People who wear glasses all day need protection from glare outdoors without carrying a second pair. We want adult aviator spectacles with clear lenses and a matching dark front. The wearer puts the dark front on, and takes it off, with one hand and without looking. It must stay on while walking and when the head is shaken, and must never scratch the clear lenses. The temples fold behind the front.

An optician fits prescription lenses of base curve 4 (radius 130 mm) with an ordinary screwdriver, and adjusts the nose supports to flanks about 30° from upright. The ear tops lie about 100 mm behind the front. The set meets sweat and rain daily.

| Subject | Target or limit |
|---|---|
| Volume | 60,000 sets a year |
| Factory cost | at most €12 a set |
| Mass with dark front | at most 32 g |
| Dark front alone | at most 9 g |
| Clear lens | 48 to 60 mm wide, at least 40 mm high |
| Distance between clear lenses | 13 to 19 mm, to suit the nose |
| Straight pull to remove dark front | 1.5 to 4 N |
| Gap between clear and dark lenses, dark front pressed anywhere | at least 0.5 mm |
| Side force at each temple end, head 150 mm wide | 0.4 to 1 N |
| Careless removal, 2 N outward at each temple end | no lasting bend |
| Lenses held without play | −10 to +50 °C |
| Dark lenses | polarising, filter category 3 to ISO 12312-1 |

## Design

**What the brief loads**

Three cases set the sizes. In wear, each temple end is pushed out with up to 1 N; careless removal doubles that. A dark front at its 9 g limit weighs 0.09 N, so the lower pull limit of 1.5 N is about 17 times its weight. The weight itself hangs on friction, which at a coefficient of 0.15 bears about 0.22 N. Finally, a finger may press the dark front anywhere, and 0.5 mm must remain between the lenses.

**Holding the dark front with one hand**

1. **Magnets hold the clip.** Hooks over the rims would have to be found and engaged by feel, close to the clear lenses. Two magnet pairs draw the clip in and centre it. Austenitic steel hardly attracts a magnet, so the frame carries magnets too. All four are the same stock block, 4 × 2 × 1 mm, which serves the cost aim. Their faces lie 0.45 mm apart: a 0.4 mm skin and a 0.05 mm glue line. I estimate 1.2 N a pair, 2.4 N in all, still to be tested.

2. **The end pieces are the stop.** The clip's tabs land on flat fronts beside the rims. Tabs 3.7 mm high on end pieces 3 mm high leave an edge for a fingernail. Lifting one tab opens one magnet gap, and the clip peels off.

3. **Frame and clip share one curve centre.** The clear lens's front lies at radius 130.37 mm and the dark lens's back at 131.7 mm, so they are 1.33 mm apart. The carrier stands 0.7 mm off the rim. Pressed low, the clip rocks until these meet, leaving 0.63 mm. A 1.5 mm clear lens centred in its groove would leave only 0.25 mm, so its tongue is at the front face.

**A rim that an optician can open**

4. **Split, grooved rims.** The groove is 0.7 mm deep and laps the lens by 0.4 mm. To pass a lens over that lip, a closed loop would have to grow by 2π × 0.4 = 2.5 mm on about 162 mm, or 1.5%; spring steel gives about 0.5%. So each rim is split at its outer side and closed by an M1.4 screw through two blocks. The blocks meet face to face, so further tightening cannot crush the lens. The wire is 301 spring steel, 2 × 1.3 mm, with a square groove 0.8 mm wide.

5. **Acrylic clear lenses, 1.5 mm thick.** Each weighs about 2,800 mm³ × 1.19 mg = 3.3 g. Glass at 2.5 mg/mm³ would add over 7 g to the pair and take the 29 g set past 32 g. From 20 to −10 °C acrylic shrinks more than steel, by 53 × 10⁻⁶ × 30 × 26.5 = 0.04 mm on each side. A lens edged 0.03 mm oversize and bearing on the steel would loosen below about 0 °C. So a silicone liner 0.35 mm thick lies in the groove, and the shut rim squeezes it by 0.1 mm. At −10 °C 0.06 mm of that is left; at +50 °C it is 0.14 mm.

**Carrying the grip of the temples across the nose**

6. **Two bars between the rims.** At 1 N, the moment at the nose is 1 × 137 = 137 N·mm. A bridge 1.2 mm thick and 2 mm deep would see 171 MPa alone, close to the 205 MPa yield of soft 304. A brow bar of 0.8 × 1.8 mm in 301 takes about a third, judged by stiffness, and the bridge falls to about 115 MPa. Careless removal doubles that to 230 MPa, at which soft 304 would take a set. So the bridge is 301 too, but quarter hard: it yields at about 515 MPa and still takes its tight bends.

7. **Tapered spring temples.** The 1 mm strip falls from 3 mm high to 1.2 mm where the tip begins. At 1 N it sees about 250 MPa behind the hinge foot and 275 MPa at the tip's mouth. Careless removal doubles both, to 500 and 550 MPa. Soft 304 would bend; hard-rolled 301, which yields at about 760 MPa even when half hard, does not. Brazing softens the strip at the hinge foot, so that place is still to be tested. The ear bend starts about 99 mm behind the front.

8. **Cast end pieces.** Each joins rim, lock, hinge and magnet and gives the clip its flat. A bent strip has no depth for a 1.1 mm pocket between two walls. The leg is 1.8 × 3 mm: at 2 N, 260 N·mm over 1.62 mm³ gives 160 MPa.

**A dark front under 9 g**

9. **One stamped sheet.** Two more grooved wire rims would weigh 5.1 g; with 5.6 g of dark lenses the clip would exceed 9 g. A 0.5 mm carrier with 0.9 mm rims weighs about 1.6 g and needs no brazing, which also serves the cost.

10. **Hardened 420 steel.** If the clip is pulled off by its middle, each magnet loads the bars with 1.2 N × 65 mm = 78 N·mm. Their section modulus is (1.9 + 0.8) × 0.5² / 6 = 0.11 mm³, so they see about 690 MPa. Pressing strains the sheet by only 0.25 / 132 = 0.19%, so it would spring back nearly flat. It is therefore formed soft and hardened while clamped on its curve.

11. **Bonded dark lenses.** A 1.2 mm lens has no room for two sound lips round a 0.5 mm sheet. One 0.6 mm lip laps the carrier by 0.4 mm and bears inward pushes. Elastic glue, 0.2 mm wide at the edge, lets the polycarbonate grow.

**Resting on the nose**

12. **Rocking pads on soft arms.** Soft 1 mm wire arms let the optician set the position, and each pad rocks about 11° either way. A hard core spreads the load in a 14 × 7 mm silicone pad.

**Making, at 60,000 a year**

- Rims: grooved wire wound on a CNC former, with smooth arcs and one section throughout.
- Bridge, brow bar, pad arms: cut and bent wire. The bridge's inside bend radius is one thickness.
- Rim locks: cut from angle section and drilled; the upper ones are tapped.
- End pieces: investment cast; only the magnet pocket is milled.
- Temples: stamped from strip and bowed.
- Pad boxes and stems: blanked; boxes are folded before their screw holes are drilled and tapped in line.
- Pads: polycarbonate injected round the stem, then silicone pressed round that.
- Clear lenses: injection moulded and edged to suit each lot of rims.
- Liners: silicone strip, extruded and cut to length.
- Carrier: pierced, blanked, pressed, hardened on its curve and polished.
- Dark lenses: polarising sheet clad in polycarbonate, domed hot, edged and rebated.
- Bought: three-barrel hinges, screws, magnets and acetate tips.

**Assembly**

1. Braze the upper locks and end pieces to the rims, then the front hinge halves. Add the lower locks when these are cold, with a 0.5 mm mica shim in the split and stop-off on the meeting faces.
2. Draw the shim and check that each rim opens. Braze on the bridge and brow bar.
3. Braze the pad boxes to their arms, the arms to the rims, and the hinge halves to the temples.
4. Polish the metalwork, then glue in the liners and the frame magnets, minding polarity.
5. Fit the clear lenses and rim screws, then the pads.
6. Warm the tips, push them on the temples, and screw the temples on.
7. Bond the dark lenses and magnets into the carrier. Seat the clip and adjust the set.

**Check against the brief**

| Target | Verdict |
|---|---|
| Volume | Not shown: the processes suit 60,000 a year, but 20 brazed seams a set make 1.2 million, for which stations are to be planned |
| Cost | Not costed, which must be done before release; served by stock fittings, one magnet size and the one-sheet carrier |
| Mass | Met with the plain lenses: 29 g; clip about 7.4 g. Prescription lenses weigh more: what they may add is to be worked out with the stronger rims |
| Clear lens | Met: 53.0 × 45.6 mm |
| Distance between lenses | Met: 15.4 mm |
| Fit on nose and ears | Met: the pads lie at 30° in mid-rock, on arms that bend; the ear bend starts 99 mm behind the front |
| One hand, without looking | To be tried by wearers; the tabs overhang by 0.35 mm above and below |
| No scratches | Not shown: a carrier put on askew may touch the acrylic. If trials mark it, the carrier needs a soft back, which the model lacks |
| Removal pull | To be tested; estimate 2.4 N |
| Staying on when shaken | To be tested; friction at 0.15 bears 0.36 N, about five times the clip's weight |
| Sweat and rain | To be tested; the 420 carrier resists rust less well than the frame's steels |
| Lens gap | Met as far as the clip stays rigid: 1.33 mm seated, 0.63 mm rocked; flex under a hard press is to be tested |
| Side force | To be tested; estimate 0.65 to 0.84 N |
| 2 N without a bend | Missed: the rims take a set, though the bridge bears its 230 MPa |
| Lenses without play | To be tested; by the sum for the liner, 0.06 mm of squeeze is left at −10 °C |
| Filter | To be tested on the finished lens |

After an overload an optician would have to readjust the frame, which the brief rules out. Before this model is released, the rims need a stronger section, tested at 2 N together with the brazed bridge and temples, for which 3 g with the plain lenses and, by estimate, at least 0.16 N of side force are to spare; the side force is to be measured on the stiffer front. The model doesn't have this change yet: it still has the weaker rims. The lenses in their liners are to be tested from −10 to +50 °C.

The bowed temples measure 146.6 mm across, wider than the 139 mm at the hinges. The temple folded second lies on the first and stops short of its 83°. Hardening the carrier on its curve needs a gauge check on the first lot. The groove is square, so the optician must edge prescription lenses with a flat-topped tongue at the front face, not the usual vee bevel. Whether the buyer's opticians can do so is still to be asked; if not, the groove must change to a vee.

design.py (build123d, millimetres) builds the pieces and their assembly, and ends with product, the parts list, where each made piece names the folder of its shop programs. Its other words: bodies: what moves as one, the first standing still; joins: how the copies of a body hold; joints: a tree, each at 0 in the pose drawn; holds_by: the pair that keeps a setting, or hand, or load; loose: taken away before the rest moves; lifted: off the floor for this move; stops: copies that meet at the end of a range; order: each copy with the way it comes from, and how far; show: about six seconds of the product at work; along: threaded on before the wire is fixed; yearly: how many are made in a year; spec: the ratings, loads, sizes and flows of such a product.

FILE: design.py
"""Aviator spectacle frame with a magnetic sun clip. Sizes are of the wearer's left (side = 1); the right (side = -1) is its mirror image."""
from functools import cache

from build123d import *


# Front: x outward, y to the back, z up from the hinges
TILT, HINGE_HEIGHT = 2.5, 31.1
BASE_R, POLE_X = 130, 29  # rims, lenses and clip lie on a base 4 sphere, which comes furthest forward before the pupil
RIM_X, RIM_FLAT = 62, 3  # outer side of the rim, and its straight at the lock
SPLIT_Z, SPLIT_GAP = -0.3, 0.6  # too wide for braze to bridge: the wire, and every seam with it, ends short of the faces where the locks meet
RIM_DEPTH, RIM_THICK = 2, 1.3
RIM_WALL = 0.6  # the lens groove is square instead of a vee
RIM_ARCS = [(13, 75), (72, 28), (14, 100), (49, 41)]  # (radius, sweep), over the top and down the nose
RIM_CLOSE = (106, 10)  # sweeps of the two arcs that close the loop
BRIDGE_THICK, BRIDGE_DEPTH, BRIDGE_ON_RIM = 1.2, 2, 70.5
BRIDGE_TOE, BRIDGE_HEEL, BRIDGE_LIFT, BRIDGE_BEND, BRIDGE_ARCH = 1, 2.6, 2, 1.8, 20
BROW_THICK, BROW_DEPTH, BROW_HALF, BROW_BOW, BROW_BEND = 0.8, 1.8, 35, 0.6, 500  # bar and bridge share the temples' spreading moment
LOCK, LOCK_SEAT, LOCK_HOLE, LOCK_R = 2.7, 0.7, 0.9, 0.3
UPPER_LOCK_HIGH, LOWER_LOCK_HIGH = 1.8, 1.5
LENS_THICK, LENS_PLAY, LENS_STEP, LENS_TIGHT = 1.5, 0.03, 0.1, 0.01  # play beside the lens's tongue and round its step, which grows in the heat, and how far its edge is drawn into the liner
LINER = (0.26, 0.6)  # thick and wide, as squeezed in the shut rim; the free strip is 0.35 x 0.43, so that it has room to bulge

# Slotted spectacle screws: thread, pitch, length, head, head height, slot
M14 = (1.4, 0.3, 3, 2, 0.8, 0.35)
M12 = (1.2, 0.25, 2.5, 1.8, 0.7, 0.3)
FREE, BOND, GLUE = 0.1, 0.05, 0.12  # a free hole over its thread; a close line of glue or braze; a glue line between punched edges

# End piece
END_HIGH, END_LAP, END_OUT, END_FRONT, END_ANGLE = 3, 1, 6.4, 1.7, 7
END_LEG, END_LENGTH, FLARE = 1.8, 8.5, 9.5  # the leg from the corner to the temple's butt, and how far it leans out
END_R, END_WEB = 0.3, 2
END_RELIEF = 0.2  # keeps the braze off the rim's lower end and its lock, which move
MAGNET, MAGNET_R = (4, 1, 2), 0.3  # long, thick, high; alike in frame and clip, so that they centre each other
MAGNET_X, MAGNET_SKIN = 3.2, 0.4

# Stock three-barrel spectacle hinge, 3 high, for an M1.4 screw
BARREL, HINGE_PLAY, HINGE_IN = 2.6, 0.02, 3.2  # its axis lies so far inside the temple's outer face
FORK_LONG, KNUCKLE_LONG, KNUCKLE_HIGH, KNUCKLE_TOE, HINGE_HEEL = 3.4, 6, 2.6, 0.3, 1.5  # both feet begin a heel's length from the axis, so that no braze reaches the barrels
FOLD = 83

# Temple and tip
TEMPLE_THICK, TEMPLE_CUTS, DIP = 1, 36, 3.5
BOW = [6, (200, 17), 28, (45, 18), 30]  # from above: straights, and (radius, sweep) of the bends
DROP = [87, (38, -42), 27.5]  # from the side
CORE, CORE_END = 1.2, 137  # the core is flat instead of round, and its corners bite in the tip's bore
TIP_START, TIP_END, TIP_BORE, TIP_ROUND, TIP_EDGE = 72.5, 141.5, 1.5, 0.4, 1
TIP_ROWS = [(2.5, 3)] * 6 + [(2.6, 3.1), (2.7, 3.2), (2.8, 3.3), (2.9, 3.5), (3.2, 3.9), (3.7, 4.6), (4.3, 5.6), (4.7, 6.1), (4.6, 5.2)]  # thick and high, at even steps

# Nose pad
ARM_WIRE, ARM_BEND, ARM_FOOT, ARM_DROP, ARM_ON_RIM = 1, 1.5, 4.2, 3.3, 82
PAD_AT, PAD_FRONTAL, PAD_SPLAY, PAD_LEAN = (14, 7.2, -8.5), 30, 25, 10  # in the middle of its rock, the pad lies on a flank 30 degrees from upright
BOX_SHEET, BOX_GAP, BOX_WIDE, BOX_NECK, BOX_R = 0.6, 1.4, 2.4, 1, 0.6
STEM_THICK, STEM_WIDE, STEM_LONG, STEM_TAIL, STEM_R = 1.2, 2.2, 3.2, 1.7, 0.25
STEM_EYE = M12[0] + FREE
STEM_FOOT = (3.4, 0.7)  # keys the stem into the pad's core
PAD_LONG, PAD_WIDE, PAD_THICK, PAD_R, PAD_OFF = 14, 7, 2.4, 1, 2
PAD_CORE, PAD_BOSS, PAD_SKIN = (11, 4.4, 1.2), (5, 2.8), 0.5  # the hard plate in the pad, its boss round the stem, and the silicone behind it
ROCK = 11  # each way, until the stem or its tail meets the crown of the box

# Sun clip
CLIP_SHEET, CLIP_RIM, CLIP_OUT = 0.5, 0.9, -0.2
SUN_THICK, SUN_LIP, SUN_REBATE, SUN_PLAY = 1.2, 0.4, 0.6, 0.2  # the carrier's rim lies in a rebate behind the lens's lip, in elastic glue that lets the lens grow
CLIP_BRIDGE, CLIP_BRIDGE_Z, CLIP_BRIDGE_R = 1.9, 4.3, 1.2
CLIP_BROW, CLIP_BROW_GAP, CLIP_BROW_FOOT, CLIP_BROW_R = 0.8, 0.65, 30, 0.3
TAB_OUT, TAB_HIGH, TAB_R = 6, 3.7, 0.6
CLIP_OFF = Vector(0, -11, 4.4)

POSE = Pos(0, 0, HINGE_HEIGHT) * Rot(X=TILT)
CLIP = POSE * Pos(CLIP_OFF)
BALL = Vector(POLE_X, BASE_R, 0)
CLIP_R = BASE_R + END_FRONT  # the back of the carrier and its lenses
SIDES = (1, -1)


def at(place, *point):
    return (place * Pos(*point)).position


def way(place, *move):
    return at(place, *move) - place.position


def handed(part, side):
    return part if side > 0 else part.mirror(Plane.YZ)


def mirrored(place, side):
    (x, y, z), (a, b, c) = place.position, place.orientation
    return Location((side * x, y, z), (a, side * b, side * c))


def run(start, heading, steps):
    """Straights (a length) and arcs (radius, sweep to the left), each tangent to the last."""
    edges = []
    for step in steps:
        edge = JernArc(start, heading, *step) if isinstance(step, tuple) else Line(start, Vector(start) + Vector(heading) * step)
        start, heading = edge @ 1, edge % 1
        edges.append(edge.edge())
    return Wire(edges)


def rounded_path(points, radii):
    with BuildLine() as path:
        FilletPolyline(*points, radius=radii)
    return path.wire()


def rim_arcs():
    """The arcs of the rim's outer face, from the top of its straight round to the bottom."""
    top = run((0, 0), (0, 1), RIM_ARCS)
    low = run((0, 0), top % 1, [(1, sweep) for sweep in RIM_CLOSE])
    a, b = (edge @ 1 - edge @ 0 for edge in low.edges())
    rest = Vector(0, -RIM_FLAT) - top @ 1
    return [*RIM_ARCS, *zip((rest.cross(b).Z / a.cross(b).Z, a.cross(rest).Z / a.cross(b).Z), RIM_CLOSE)]


def eye(grow=0):
    """The teardrop in the flat, grown outward from the rim's outer face."""
    return Face(run((RIM_X + grow, -RIM_FLAT / 2), (0, 1), [RIM_FLAT, *((radius + grow, sweep) for radius, sweep in rim_arcs())]))


def domed(flat):
    """A flat path laid on the base sphere, toward its far pole: arcs stay arcs, and tangent to each other."""
    far = BALL + Vector(0, BASE_R, 0)
    rays = [[Vector(point.X, 0, point.Y) - far for point in edge.positions([0, 0.5, 1])] for edge in flat.order_edges()]
    return Wire([Edge.make_three_point_arc(*(far + ray * (2 * BASE_R / ray.length) ** 2 for ray in arc)) for arc in rays])


def rim_path(gap=0):
    return domed(run((RIM_X, SPLIT_Z + gap / 2), (0, 1), [(RIM_FLAT - gap) / 2 - SPLIT_Z, *rim_arcs(), (RIM_FLAT - gap) / 2 + SPLIT_Z]))


def on_rim(along, path=rim_path()):
    """A place on the rim's outer face, so far from the split: x outward, y to the back, z along the wire."""
    point, ahead = path @ (along / path.length), path % (along / path.length)
    return Plane(point, x_dir=(BALL - point).cross(ahead), z_dir=ahead).location


def on_ball(x, radius):
    """The front of a sphere round the base curve's centre, level with the hinges."""
    return Vector(x, BASE_R - (radius**2 - (x - POLE_X) ** 2) ** 0.5, 0)


CLIP_BOX = eye(CLIP_OUT).bounding_box()
SPLIT = on_rim(0)
LOCK_AT = SPLIT * Pos(LOCK_HOLE, RIM_DEPTH / 2 + LOCK_HOLE, 0)
SEAT = Location(on_ball(CLIP_BOX.max.X, CLIP_R), (0, 0, END_ANGLE))  # the front of the end piece, where the clip's tab lands
POCKET = SEAT * Pos(MAGNET_X, MAGNET_SKIN + BOND + MAGNET[1] / 2, -END_HIGH / 2)
POCKET_DEEP = (END_HIGH + MAGNET[2]) / 2 + BOND
CORNER = at(SEAT, END_OUT, 0, 0)
HINGE = Location(CORNER, (0, 0, -FLARE)) * Pos(-HINGE_IN, END_LENGTH, 0)
TEMPLE_X = HINGE_IN - TEMPLE_THICK / 2
BOW_PATH = run((TEMPLE_X, 0), (0, 1), BOW)
DROP_PATH = run((0, 0), Vector(1, 0).rotate(Axis.Z, -DIP), DROP)
PAD_PIVOT = Pos(PAD_AT) * Rot(Z=-PAD_SPLAY) * Rot(X=-PAD_LEAN) * Rot(Y=-PAD_FRONTAL) * Plane((0, 0, 0), x_dir=(0, 0, -1), z_dir=(-1, 0, 0)).location
PAD = PAD_PIVOT * Rot(Y=ROCK)
BOX_FACE = BOX_GAP / 2 + BOX_SHEET


def bridge_path():
    """Each foot lies along its rim, flat on the outer face."""
    foot = on_rim(BRIDGE_ON_RIM) * Pos(BRIDGE_THICK / 2 + BOND / 2, 0, 0)
    toe, heel = at(foot, 0, 0, BRIDGE_TOE), at(foot, 0, 0, -BRIDGE_HEEL)
    top = Axis(heel, way(foot * Rot(Y=BRIDGE_LIFT), 1, 0, 0)).intersect(Plane.YZ)
    return rounded_path([toe, heel, top, *((-p.X, p.Y, p.Z) for p in (heel, toe))], [BRIDGE_BEND, BRIDGE_ARCH, BRIDGE_BEND])


def brow_place():
    """Across the tops of both rims, leaning back as they do."""
    top = max((on_rim(along / 2) for along in range(40, 100)), key=lambda place: place.position.Z).position
    return Plane((0, top.Y, top.Z), x_dir=(1, 0, 0), z_dir=(0, top.Z, BASE_R - top.Y)).offset(BROW_THICK / 2).location


BROW_PATH = rounded_path([(-BROW_HALF, 0, 0), (0, -BROW_BOW, 0), (BROW_HALF, 0, 0)], BROW_BEND)


def arm_path():
    """Up the back of the rim, over in a goose neck, and down into the crown of the pad box."""
    foot = on_rim(ARM_ON_RIM) * Pos(-RIM_THICK / 2, (RIM_DEPTH + ARM_WIRE) / 2, 0)
    neck, end = (at(PAD_PIVOT, -BOX_NECK - up, 0, 0) for up in (BOX_FACE + ARM_DROP, BOX_GAP / 2))
    return rounded_path([at(foot, 0, 0, ARM_FOOT / 3), at(foot, 0, 0, -ARM_FOOT * 2 / 3), neck, end], ARM_BEND)


def temple_plane(along):
    """The cut across the temple so far from its butt: x outward, z to the back."""
    flat, slope = (f(along / DROP_PATH.length) for f in (DROP_PATH.position_at, DROP_PATH.tangent_at))
    point, ahead = (f(flat.X / BOW_PATH.length) for f in (BOW_PATH.position_at, BOW_PATH.tangent_at))
    return Plane(point + Vector(0, 0, flat.Y), x_dir=ahead.cross(Vector(0, 0, 1)), z_dir=ahead * slope.X + Vector(0, 0, slope.Y))


def make_rim(side):
    with BuildPart() as rim:
        with BuildSketch(on_rim(SPLIT_GAP / 2)):
            Rectangle(RIM_THICK, RIM_DEPTH, align=(Align.MAX, Align.CENTER))
            with Locations((-RIM_WALL, 0)):
                Rectangle(RIM_THICK, RIM_DEPTH - 2 * RIM_WALL, align=(Align.MAX, Align.CENTER), mode=Mode.SUBTRACT)
        sweep(path=rim_path(SPLIT_GAP))
    return handed(rim.part, side)


def make_liner(side):
    """An elastic strip, bonded to the floor of the groove, that follows the lens as it shrinks and grows."""
    with BuildPart() as liner:
        with BuildSketch(on_rim(SPLIT_GAP / 2)):
            with Locations((-RIM_WALL - BOND, 0)):
                Rectangle(*LINER, align=(Align.MAX, Align.CENTER))
        sweep(path=rim_path(SPLIT_GAP))
    return handed(liner.part, side)


def make_bridge():
    path = bridge_path()
    with BuildPart() as bridge:
        with BuildSketch(Plane(path @ 0, x_dir=on_rim(BRIDGE_ON_RIM).x_axis.direction, z_dir=path % 0)):
            Rectangle(BRIDGE_THICK, BRIDGE_DEPTH)
        sweep(path=path)
    return bridge.part


def make_brow_bar():
    with BuildPart() as bar:
        with BuildSketch(Plane(BROW_PATH @ 0, x_dir=(0, 0, 1), z_dir=BROW_PATH % 0)):
            Rectangle(BROW_THICK, BROW_DEPTH)
        sweep(path=BROW_PATH)
    return bar.part


def make_rim_lock(high, hole):
    """An angle that sits on the rim's outer back corner. The two are screwed face to face, so that neither braze nor lens bears the screw's pull."""
    with BuildPart() as lock:
        with BuildSketch() as plan:
            with Locations((-LOCK_HOLE - LOCK_SEAT, -LOCK_HOLE - LOCK_SEAT)):
                Rectangle(LOCK, LOCK, align=Align.MIN)
                Rectangle(LOCK_SEAT, LOCK_SEAT, align=Align.MIN, mode=Mode.SUBTRACT)
            fillet(plan.vertices().sort_by_distance((LOCK, LOCK))[0], LOCK_R)
            Circle(hole / 2, mode=Mode.SUBTRACT)
        extrude(amount=high)
    return lock.part


def make_end_casting():
    """An L that laps the front of the rim. It is brazed to the rim's upper end and its lock, and stands clear of the lower ones."""
    inner, lock_front = HINGE_IN - END_LEG, RIM_DEPTH / 2 - LOCK_SEAT
    level = SPLIT * Pos(0, 0, -SPLIT.position.Z)
    heel = Axis(at(HINGE, inner, 0, 0), HINGE.y_axis.direction).intersect(Plane(at(level, 0, lock_front, 0), z_dir=level.y_axis.direction))
    seat = [at(level, x, y, 0) for x, y in ((0, lock_front), (0, -RIM_DEPTH / 2), (-END_LAP, -RIM_DEPTH / 2))]
    with BuildPart() as casting:
        with BuildSketch(Plane.XY.offset(-END_HIGH / 2)) as plan:
            Polygon(*((p.X, p.Y) for p in (at(SEAT, -END_LAP, 0, 0), CORNER, at(HINGE, HINGE_IN, 0, 0), at(HINGE, inner, 0, 0), heel, *seat)), align=None)
            fillet(plan.vertices().sort_by_distance(heel)[0], END_WEB)
            fillet(plan.vertices().sort_by_distance(CORNER)[0], END_R)
        extrude(amount=END_HIGH)
        with BuildSketch(SPLIT * Pos(0, 0, SPLIT_GAP / 2)):
            for x, y in ((0, -RIM_DEPTH / 2), (LOCK - LOCK_SEAT, lock_front)):
                with Locations((x + END_RELIEF, y - END_RELIEF)):
                    Rectangle(LOCK, LOCK, align=(Align.MAX, Align.MIN))
        extrude(amount=-END_HIGH, mode=Mode.SUBTRACT)
    return casting.part


def make_end_piece(side):
    """The magnet goes in from below."""
    with BuildPart() as end:
        add(make_end_casting())
        with BuildSketch(POCKET):
            SlotCenterToCenter(MAGNET[0], MAGNET[1] + 2 * BOND)
        extrude(amount=POCKET_DEEP, mode=Mode.SUBTRACT)
    return handed(end.part, side)


def make_hinge_fork():
    """Free above its slot and tapped below it, so that the screw squeezes the knuckle."""
    foot = HINGE_IN - END_LEG
    with BuildPart() as fork:
        with BuildSketch():
            Circle(BARREL / 2)
            Rectangle(BARREL, HINGE_HEEL, align=(Align.CENTER, Align.MAX))
            with Locations((0, -HINGE_HEEL)):
                Rectangle(2 * foot, FORK_LONG - HINGE_HEEL, align=(Align.CENTER, Align.MAX))
        extrude(amount=END_HIGH / 2, both=True)
        Box(2 * BARREL, 2 * HINGE_HEEL, END_HIGH / 3, mode=Mode.SUBTRACT)
        Cylinder(M14[0] / 2, END_HIGH, mode=Mode.SUBTRACT)
        Cylinder(M14[0] / 2 + HINGE_PLAY, END_HIGH, align=(Align.CENTER, Align.CENTER, Align.MIN), mode=Mode.SUBTRACT)
    return fork.part


def make_knuckle():
    foot = HINGE_IN - TEMPLE_THICK
    with BuildPart() as knuckle:
        with BuildSketch():
            Circle(BARREL / 2)
            Rectangle(BARREL / 2, HINGE_HEEL, align=Align.MIN)
            Circle(M14[0] / 2 + HINGE_PLAY, mode=Mode.SUBTRACT)
        extrude(amount=(END_HIGH / 3 - HINGE_PLAY) / 2, both=True)
        with BuildSketch():
            Polygon((0, HINGE_HEEL), (foot, HINGE_HEEL), (foot, KNUCKLE_LONG), (foot - KNUCKLE_TOE, KNUCKLE_LONG), align=None)
        extrude(amount=KNUCKLE_HIGH / 2, both=True)
    return knuckle.part


@cache
def make_temple(side):
    """A tapering strip that runs on as the core of the tip; its butt is the stop of the hinge."""
    with BuildPart() as temple:
        with BuildSketch(Plane((TEMPLE_X, 0, 0), x_dir=(1, 0, 0), z_dir=(0, 1, 0))):
            Rectangle(TEMPLE_THICK, END_HIGH)
        for along in (CORE_END * (k + 1) / TEMPLE_CUTS for k in range(TEMPLE_CUTS)):
            with BuildSketch(temple_plane(along)):
                Rectangle(TEMPLE_THICK, max(END_HIGH - (END_HIGH - CORE) * along / TIP_START, CORE))
        loft()
    return handed(temple.part, side)


def make_tip(side):
    """A stock push-on tip, as it lies on the bent core."""
    rows = len(TIP_ROWS) - 1
    with BuildPart() as tip:
        for k, (thick, high) in enumerate(TIP_ROWS):
            with BuildSketch(temple_plane(TIP_START + (TIP_END - TIP_START) * k / rows)):
                RectangleRounded(thick, high, TIP_ROUND * thick)
        loft()
        fillet(tip.faces().sort_by(Axis.Y)[-1].edges(), TIP_EDGE)
        for k in range(-1, 2 * rows + 1):
            with BuildSketch(temple_plane(TIP_START + (CORE_END + 1 - TIP_START) * k / rows / 2)):
                Circle(TIP_BORE / 2)
        loft(mode=Mode.SUBTRACT)
    return handed(tip.part, side)


def make_pad_arm(side):
    path = arm_path()
    with BuildPart() as arm:
        with BuildSketch(Plane(path @ 0, z_dir=path % 0)):
            Circle(ARM_WIRE / 2)
        sweep(path=path)
    return handed(arm.part, side)


def make_pad_box():
    """A U of strip, with a socket for the arm in its crown. Both legs are tapped, so that the screw tightens without pinching the stem."""
    with BuildPart() as box:
        with BuildSketch(Plane.YZ):
            for wide, mode in ((2 * BOX_FACE, Mode.ADD), (BOX_GAP, Mode.SUBTRACT)):
                with Locations((0, BOX_NECK)):
                    Circle(wide / 2, mode=mode)
                    Rectangle(wide, BOX_NECK + BOX_WIDE / 2, align=(Align.CENTER, Align.MAX), mode=mode)
        extrude(amount=BOX_WIDE / 2, both=True)
        fillet(box.edges().filter_by(Axis.Y).group_by(Axis.Z)[0], BOX_R)
        Cylinder(M12[0] / 2, 2 * BOX_FACE, rotation=(90, 0, 0), mode=Mode.SUBTRACT)
        Cylinder((ARM_WIRE + BOND) / 2, BOX_NECK + BOX_FACE, align=(Align.CENTER, Align.CENTER, Align.MIN), mode=Mode.SUBTRACT)
    return box.part


def stem_outline():
    with BuildSketch() as outline:
        with Locations((0, STEM_LONG)):
            Rectangle(STEM_WIDE, STEM_LONG + STEM_TAIL, align=(Align.CENTER, Align.MAX))
            Rectangle(*STEM_FOOT, align=(Align.CENTER, Align.MAX))
        fillet(outline.vertices(), STEM_R)
    return outline.face()


def make_pad_stem(drilled=True):
    with BuildPart() as stem:
        extrude(Plane.XZ * stem_outline(), amount=STEM_THICK / 2, both=True)
        if drilled:
            Cylinder(STEM_EYE / 2, STEM_THICK, rotation=(90, 0, 0), mode=Mode.SUBTRACT)
    return stem.part


def make_pad_core():
    """A hard clear plate, moulded round the stem's foot, that spreads the frame's weight over the silicone."""
    long, wide, thick = PAD_CORE
    with BuildPart() as core:
        with BuildSketch(Plane.XY.offset(PAD_OFF + PAD_SKIN)):
            Ellipse(long / 2, wide / 2)
        extrude(amount=thick)
        fillet(core.edges().filter_by(GeomType.ELLIPSE), thick / 3)
        with BuildSketch(Plane.XY.offset(PAD_OFF)):
            SlotOverall(*PAD_BOSS)
        extrude(amount=PAD_SKIN)
        add(make_pad_stem(), mode=Mode.SUBTRACT)
    return core.part


def make_nose_pad():
    with BuildPart() as pad:
        with BuildSketch(Plane.XY.offset(PAD_OFF)):
            Ellipse(PAD_LONG / 2, PAD_WIDE / 2)
        extrude(amount=PAD_THICK)
        fillet(pad.edges().filter_by(GeomType.ELLIPSE), PAD_R)
        add([make_pad_core(), make_pad_stem()], mode=Mode.SUBTRACT)
    return pad.part


def dome(outline, radius, thick):
    """An outline cut from a shell round the base curve's centre."""
    with BuildPart() as shell:
        extrude(Plane.XZ * outline, amount=BASE_R / 10, both=True)
        with Locations(BALL):
            Sphere(radius + thick, mode=Mode.INTERSECT)
            Sphere(radius, mode=Mode.SUBTRACT)
    return shell.part


TONGUE = RIM_DEPTH / 2 - RIM_WALL - LENS_PLAY  # half its width


def make_clear_lens(side, stock=0):
    # a flat-topped tongue instead of a vee bevel, so that it bears on the liner in the square groove and not on the lips
    with BuildPart() as lens:
        add(dome(eye(), BASE_R + TONGUE - LENS_THICK, LENS_THICK))
        with BuildSketch(SPLIT):
            with Locations((LENS_TIGHT - RIM_WALL - BOND - LINER[0] + stock, 0)):
                Rectangle(2 * RIM_THICK, 2 * RIM_DEPTH, align=(Align.MIN, Align.CENTER))
            with Locations((-RIM_THICK - LENS_STEP, TONGUE)):
                Rectangle(RIM_THICK, RIM_DEPTH - TONGUE, align=Align.MIN)
        sweep(path=rim_path(), mode=Mode.SUBTRACT)
    return handed(lens.part, side)

def carrier_outline():
    """One half: rim, tab, bridge and brow bar."""
    brow, nose = CLIP_BOX.max.Y + CLIP_BROW_GAP, CLIP_BOX.min.X
    with BuildSketch() as half:
        add(eye(CLIP_OUT))
        with Locations((CLIP_BOX.max.X, 0)):
            Rectangle(2 * TAB_OUT, TAB_HIGH)
        fillet([v for v in half.vertices() if abs(abs(v.Y) - TAB_HIGH / 2) < 1e-6], TAB_R)
        with Locations((0, CLIP_BRIDGE_Z)):
            Rectangle(POLE_X, CLIP_BRIDGE, align=(Align.MIN, Align.CENTER))
        fillet([v for v in half.vertices() if nose < v.X < POLE_X and abs(abs(v.Y - CLIP_BRIDGE_Z) - CLIP_BRIDGE / 2) < 1e-6], CLIP_BRIDGE_R)
        with Locations((0, brow)):
            Rectangle(BROW_HALF, CLIP_BROW, align=Align.MIN)
        with Locations((CLIP_BROW_FOOT, brow)):
            Rectangle(BROW_HALF - CLIP_BROW_FOOT, 2, align=(Align.MIN, Align.MAX))
        fillet([v for v in half.vertices() if POLE_X < v.X < BROW_HALF + 1 and v.Y > brow - 1], CLIP_BROW_R)
        add(eye(CLIP_OUT - CLIP_RIM), mode=Mode.SUBTRACT)
        with Locations((at(SEAT, MAGNET_X, -CLIP_SHEET / 2, 0).X, 0)):
            RectangleRounded(MAGNET[0] + 2 * GLUE, MAGNET[2] + 2 * GLUE, MAGNET_R + GLUE, mode=Mode.SUBTRACT)
    return half.face()


def carrier_form(out, nose=CLIP_BOX.min.X):
    """What lies behind the pressed sheet, so far before its back: straight from the middle to the nose, domed round the lens, and flat at the tab."""
    radius = CLIP_R + out
    start, root, tip = on_ball(nose, radius), on_ball(SEAT.position.X, radius), at(SEAT, 2 * TAB_OUT, -out, 0)
    with BuildPart() as form:
        with BuildSketch():
            with BuildLine():
                RadiusArc(start, root, -radius)
                Polyline(root, tip, (tip.X, BASE_R), (0, BASE_R), (0, start.Y), start)
            make_face()
        revolve(axis=Axis(BALL, (1, 0, 0)), revolution_arc=60)
    return form.part.rotate(Axis(BALL, (1, 0, 0)), -30)


def make_carrier():
    """One sheet; the brow bar runs straight from the crest of one dome to the other."""
    with BuildSketch(Plane.XZ) as strip:
        with Locations((0, CLIP_BOX.max.Y + CLIP_BROW_GAP)):
            Rectangle(POLE_X, CLIP_BROW, align=Align.MIN)
    with BuildPart() as carrier:
        extrude(Plane.XZ * carrier_outline() - strip.sketch, amount=BASE_R / 10, both=True)
        add(carrier_form(CLIP_SHEET), mode=Mode.INTERSECT)
        add(carrier_form(0), mode=Mode.SUBTRACT)
        extrude(carrier.faces().filter_by(Plane.YZ).sort_by_distance((POLE_X, 0, CLIP_BOX.max.Y))[0], amount=POLE_X)
        mirror(about=Plane.YZ)
    return carrier.part


SUN_EDGE, SUN_ROOT = CLIP_OUT - CLIP_RIM + SUN_LIP, CLIP_OUT - CLIP_RIM - SUN_PLAY


def make_sun_lens(side):
    """Laid into the carrier from the front, without force, and bonded all round; its lip bears what pushes it toward the eye."""
    with BuildPart() as lens:
        add(dome(eye(SUN_EDGE), CLIP_R, SUN_THICK))
        add(dome(eye() - eye(SUN_ROOT), BASE_R, END_FRONT + SUN_REBATE), mode=Mode.SUBTRACT)
    return handed(lens.part, side)


def make_magnet():
    long, thick, high = MAGNET
    with BuildPart() as magnet:
        with BuildSketch(Plane.XZ):
            RectangleRounded(long, high, MAGNET_R)
        extrude(amount=thick / 2, both=True)
    return magnet.part


def make_screw(thread, pitch, length, head, high, slot):
    with BuildPart() as screw:
        Cylinder(head / 2, high, align=(Align.CENTER, Align.CENTER, Align.MIN))
        fillet(screw.edges().group_by(Axis.Z)[-1], high * 0.35)
        with Locations((0, 0, high)):
            Box(2 * head, slot, high, mode=Mode.SUBTRACT)
        Cylinder(thread / 2, length, align=(Align.CENTER, Align.CENTER, Align.MAX))
        chamfer(screw.edges().group_by(Axis.Z)[0], pitch * 0.6)
    return screw.part


def on(side, place=Pos(), base=POSE):
    """A place on one side of the frame."""
    return base * mirrored(place, side)


if __name__ == "__main__":
    upper, lower = make_rim_lock(UPPER_LOCK_HIGH, M14[0]), make_rim_lock(LOWER_LOCK_HIGH, M14[0] + FREE)
    fork, knuckle, screw, magnet = make_hinge_fork(), make_knuckle(), make_screw(*M14), make_magnet()
    box, stem, core, pad = make_pad_box(), make_pad_stem(), make_pad_core(), make_nose_pad()
    under = LOCK_AT * Pos(0, 0, -LOWER_LOCK_HIGH)
    assembly = Compound(children=[
        POSE * make_rim(1),  # Left rim-1
        POSE * make_rim(-1),  # Right rim-1
        POSE * make_bridge(),  # Bridge-1
        POSE * brow_place() * make_brow_bar(),  # Brow bar-1
        *[on(s, LOCK_AT) * Rot(Z=45 - 45 * s) * upper for s in SIDES],  # Upper rim lock
        *[on(s, under) * Rot(Z=45 - 45 * s) * lower for s in SIDES],  # Lower rim lock
        *[on(s, under * Rot(X=180)) * screw for s in SIDES],  # Rim screw
        POSE * make_end_piece(1),  # Left end piece-1
        POSE * make_end_piece(-1),  # Right end piece-1
        *[on(s, HINGE) * fork for s in SIDES],  # Hinge fork
        *[on(s, POCKET * Pos(0, 0, END_HIGH / 2)) * magnet for s in SIDES],  # Frame magnet
        POSE * make_liner(1),  # Left liner-1
        POSE * make_liner(-1),  # Right liner-1
        POSE * make_clear_lens(1),  # Left clear lens-1
        POSE * make_clear_lens(-1),  # Right clear lens-1
        POSE * make_pad_arm(1),  # Left pad arm-1
        POSE * make_pad_arm(-1),  # Right pad arm-1
        *[on(s, PAD_PIVOT * Rot(Y=-90)) * box for s in SIDES],  # Pad box
        *[on(s, PAD) * stem for s in SIDES],  # Pad stem
        *[on(s, PAD) * core for s in SIDES],  # Pad core
        *[on(s, PAD) * pad for s in SIDES],  # Nose pad
        *[on(s, PAD_PIVOT * Rot(X=90) * Pos(0, 0, BOX_FACE)) * make_screw(*M12) for s in SIDES],  # Pad screw
        on(1, HINGE) * make_temple(1),  # Left temple-1
        on(-1, HINGE) * make_temple(-1),  # Right temple-1
        *[on(s, HINGE) * Rot(Y=90 - 90 * s) * knuckle for s in SIDES],  # Knuckle
        on(1, HINGE) * make_tip(1),  # Left tip-1
        on(-1, HINGE) * make_tip(-1),  # Right tip-1
        *[on(s, HINGE * Pos(0, 0, END_HIGH / 2)) * screw for s in SIDES],  # Hinge screw
        CLIP * make_carrier(),  # Carrier-1
        CLIP * make_sun_lens(1),  # Left sun lens-1
        CLIP * make_sun_lens(-1),  # Right sun lens-1
        *[on(s, SEAT * Pos(MAGNET_X, -MAGNET[1] / 2, 0), CLIP) * magnet for s in SIDES],  # Clip magnet
    ])

HANDS = list(zip(SIDES, ("Left", "Right"), (1, 2)))
STEEL, SPRING = {"material": "stainless steel 304", "finish": "stainless steel"}, "stainless spring steel 301"


def made(name, **more):
    return {name: {"folder": name.lower().replace(" ", "_"), **STEEL, **more}}


def pair(name, **more):
    return made(f"Left {name}", **more) | made(f"Right {name}", **more)


def thread(size, male, start, end):
    return [{"male": male, "d": size[0], "pitch": size[1], "from": [0, 0, start], "to": [0, 0, end]}]


def bought_screw(size, grams):
    return {"bought": f"spectacle screw M{size[0]} x {size[2]}, head {size[3]}, slotted, stainless, with locking patch", **STEEL, "grams": grams, "threads": thread(size, True, 0, -size[2])}


def bought_hinge(half, grams, **more):
    return {"bought": f"{half} half of a three-barrel spectacle hinge, {END_HIGH} high, for M{M14[0]}, to braze on", "material": "nickel silver", "finish": "stainless steel", "grams": grams, **more}


def put(copy, place, source, travel=10):
    return {"put": [copy], "from": way(place, *source).normalized(), "travel": travel}


BLOCK_MAGNET = {"bought": "block magnet {0} x {2} x {1}, neodymium N50, nickel plated, magnetised through its thickness".format(*MAGNET), "material": "neodymium", "finish": "chrome", "grams": 0.06}

product = {
    "name": "Aviator spectacles with magnetic sun clip",
    "yearly": 60000,
    "pieces": {
        # hard-drawn or hard-rolled, so that they spring back from being spread over a head
        **pair("rim", material=SPRING, flexible=True), **made("Brow bar", material=SPRING), **pair("temple", material=SPRING),
        **made("Carrier", material="stainless steel 420"),  # formed soft, then hot set and hardened while clamped on its curve, so that it springs back from being peeled off
        **made("Bridge", material=SPRING),  # quarter hard, for its tight bends
        **made("Upper rim lock"), **made("Lower rim lock"), **pair("end piece"),
        **pair("pad arm"), **made("Pad box"), **made("Pad stem"),  # the arms are soft, for the optician to bend
        **made("Pad core", material="PC", finish="clear"), **made("Nose pad", material="silicone", finish="clear"),
        **pair("liner", material="silicone", finish="clear", flexible=True),
        **pair("clear lens", material="acrylic", finish="clear"),  # without power: the optician replaces them with base 4 lenses
        **pair("sun lens", material="PC", finish="#404040 translucent plastic"),
        **{f"{hand} tip": {"bought": f"push-on temple tip {TIP_END - TIP_START:g} long, bore {TIP_BORE}, black acetate, for the {hand.lower()} temple", "material": "acetate", "finish": "black plastic", "grams": 0.8} for _, hand, _ in HANDS},
        "Hinge fork": bought_hinge("front", 0.2, threads=thread(M14, False, -END_HIGH / 6, -END_HIGH / 2)), "Knuckle": bought_hinge("temple", 0.16),
        "Rim screw": bought_screw(M14, 0.046), "Hinge screw": bought_screw(M14, 0.046), "Pad screw": bought_screw(M12, 0.03),
        "Frame magnet": BLOCK_MAGNET, "Clip magnet": BLOCK_MAGNET,
    },
    "bodies": {
        "front": ["Left rim-1"],
        **{f"{hand} temple".lower(): [f"{hand} temple-1", f"Knuckle-{n}", f"{hand} tip-1"] for _, hand, n in HANDS},
        **{f"{hand} pad".lower(): [f"Pad stem-{n}", f"Pad core-{n}", f"Nose pad-{n}"] for _, hand, n in HANDS},
        "clip": ["Carrier-1", "Left sun lens-1", "Right sun lens-1", "Clip magnet-1", "Clip magnet-2"],
    },
    "joins": [join for _, hand, n in HANDS for join in (
        # every metal joint is a silver braze, made in a jig by induction in seconds, so that the wire keeps most of its temper
        *[[f"{hand} rim-1", other, "solder"] for other in ("Bridge-1", "Brow bar-1", f"Upper rim lock-{n}", f"Lower rim lock-{n}", f"{hand} end piece-1", f"{hand} pad arm-1")],
        [f"Upper rim lock-{n}", f"{hand} end piece-1", "solder"],
        [f"Hinge fork-{n}", f"{hand} end piece-1", "solder"],
        [f"Knuckle-{n}", f"{hand} temple-1", "solder"],
        [f"Pad box-{n}", f"{hand} pad arm-1", "solder"],
        [f"Frame magnet-{n}", f"{hand} end piece-1", "glue"],
        [f"{hand} liner-1", f"{hand} rim-1", "glue"],
        [f"{hand} tip-1", f"{hand} temple-1", "press"],
        [f"Pad core-{n}", f"Pad stem-{n}", "overmould"],
        [f"Nose pad-{n}", f"Pad core-{n}", "overmould"],
        [f"{hand} sun lens-1", "Carrier-1", "glue"],
        [f"Clip magnet-{n}", "Carrier-1", "glue"])],
    "joints": [
        # folded in the hand; the temple that is folded second comes to lie on the first, short of this range
        *[{"name": f"{hand} fold".lower(), "type": "hinge", "on": "front", "moves": f"{hand} temple".lower(), "at": on(s, HINGE).position, "axis": POSE.z_axis.direction * s,
           "range": [0, FOLD], "lifted": True, "holds_by": [f"Knuckle-{n}", f"Hinge fork-{n}"]} for s, hand, n in HANDS],
        # the pads are loose on their screws, and the nose sets them
        *[{"name": f"{hand} rock".lower(), "type": "hinge", "on": "front", "moves": f"{hand} pad".lower(), "at": on(s, PAD).position, "axis": on(s, PAD).y_axis.direction * s,
           "range": [-2 * ROCK, 0], "holds_by": "load"} for s, hand, n in HANDS],
        # the hand carries the clip, unguided, to its seat, where both pairs of magnets hold it with 1.2 N each; only the left pair is named
        {"name": "clip on", "type": "slide", "on": "front", "moves": "clip", "at": CLIP.position, "axis": (POSE.position - CLIP.position).normalized(),
         "range": [0, CLIP_OFF.length], "loose": True, "holds_by": ["Clip magnet-1", "Frame magnet-1"]},
    ],
    "stops": [*[{"joint": f"{hand} fold".lower(), "at": 0, "between": [f"{hand} temple-1", f"{hand} end piece-1"]} for _, hand, n in HANDS],
              *[{"joint": f"{hand} rock".lower(), "at": end, "between": [f"Pad stem-{n}", f"Pad box-{n}"]} for _, hand, n in HANDS for end in (-2 * ROCK, 0)],
              *[{"joint": "clip on", "at": CLIP_OFF.length, "between": ["Carrier-1", f"{hand} end piece-1"]} for _, hand, n in HANDS]],
    "order": [
        {"put": ["Left rim-1", "Right rim-1"]},
        # stop-off covers the locks' meeting faces and holes, the wire's end faces and the end piece's relief
        *[put(f"Upper rim lock-{n}", on(s, SPLIT), (s, 1, 0)) for s, _, n in HANDS],
        *[step for s, hand, n in HANDS for step in (put(f"{hand} end piece-1", on(s, SPLIT), (s, -0.3, 0)), put(f"Hinge fork-{n}", on(s, HINGE), (0, 1, 0)))],
        # the lower lock comes when those seams are cold; the jig springs the split open on a 0.5 mica shim, which parts both locks and wire ends and is drawn out afterwards
        *[put(f"Lower rim lock-{n}", on(s, SPLIT), (0, 1, 0)) for s, _, n in HANDS],
        put("Bridge-1", POSE, (0, 0, 1), 40), put("Brow bar-1", POSE, (0, 0, 1)),
        *[step for s, hand, n in HANDS for step in (
            {"group": f"arm {n}", "steps": [{"put": [f"{hand} pad arm-1"]}, put(f"Pad box-{n}", on(s, PAD_PIVOT), (s, 0, 0))]},
            put(f"@arm {n}", POSE, (0, 1, 0)))],
        *[step for s, hand, n in HANDS for step in (
            put(f"Frame magnet-{n}", POSE, (0, 0, -1)),
            {"put": [f"{hand} liner-1"], "path": [way(POSE, -s * END_LAP / 2, 0, 0), way(POSE, 0, -10, 0)]},  # the soft strip is pressed into the groove
            {"put": [f"{hand} clear lens-1"], "path": [way(POSE, -s * END_LAP / 2, 0, 0), way(POSE, 0, -10, 0)]},  # the open rim is sprung round it
            put(f"Rim screw-{n}", on(s, SPLIT), (0, 0, -1)),
            {"group": f"pad {n}", "steps": [{"put": [f"Pad stem-{n}"]}, *[put(f"{name}-{n}", on(s, PAD), (0, 0, 1)) for name in ("Pad core", "Nose pad")]]},  # moulded in place
            put(f"@pad {n}", on(s, PAD), (0, 0, 1), 5),
            put(f"Pad screw-{n}", on(s, PAD), (0, -1, 0), 3),
            {"group": f"temple {n}", "steps": [{"put": [f"{hand} temple-1"]}, put(f"Knuckle-{n}", on(s, HINGE), (-s, 0, 0)), {"put": [f"{hand} tip-1"], "along": f"{hand} temple-1"}]},  # the tip is warmed and pushed along the core
            put(f"@temple {n}", on(s, HINGE), (0, 1, 0)),
            put(f"Hinge screw-{n}", POSE, (0, 0, 1)))],
        {"group": "clip", "steps": [{"put": ["Carrier-1"]}, *[put(name, POSE, (0, -1, 0)) for s, hand, n in HANDS for name in (f"{hand} sun lens-1", f"Clip magnet-{n}")]]},
        put("@clip", POSE, CLIP_OFF),
    ],
    "show": [{"move": {"clip on": CLIP_OFF.length}, "seconds": 1.2}, {"move": {"left fold": FOLD}, "seconds": 1}, {"move": {"right fold": 70}, "seconds": 1},
             {"move": {"right fold": 0}, "seconds": 0.8}, {"move": {"left fold": 0}, "seconds": 0.8}, {"move": {"clip on": 0}, "seconds": 1.2}],
    # a head spreads each tip by 25 mm, with 0.65 to 0.84 N; 2 N is an overload that hinges, end pieces and bridge bear, but that bends the rims
    "spec": {"grams": 29, "loads": [{"joint": f"{hand} fold".lower(), "newtons": 2} for _, hand, _ in HANDS]},
}
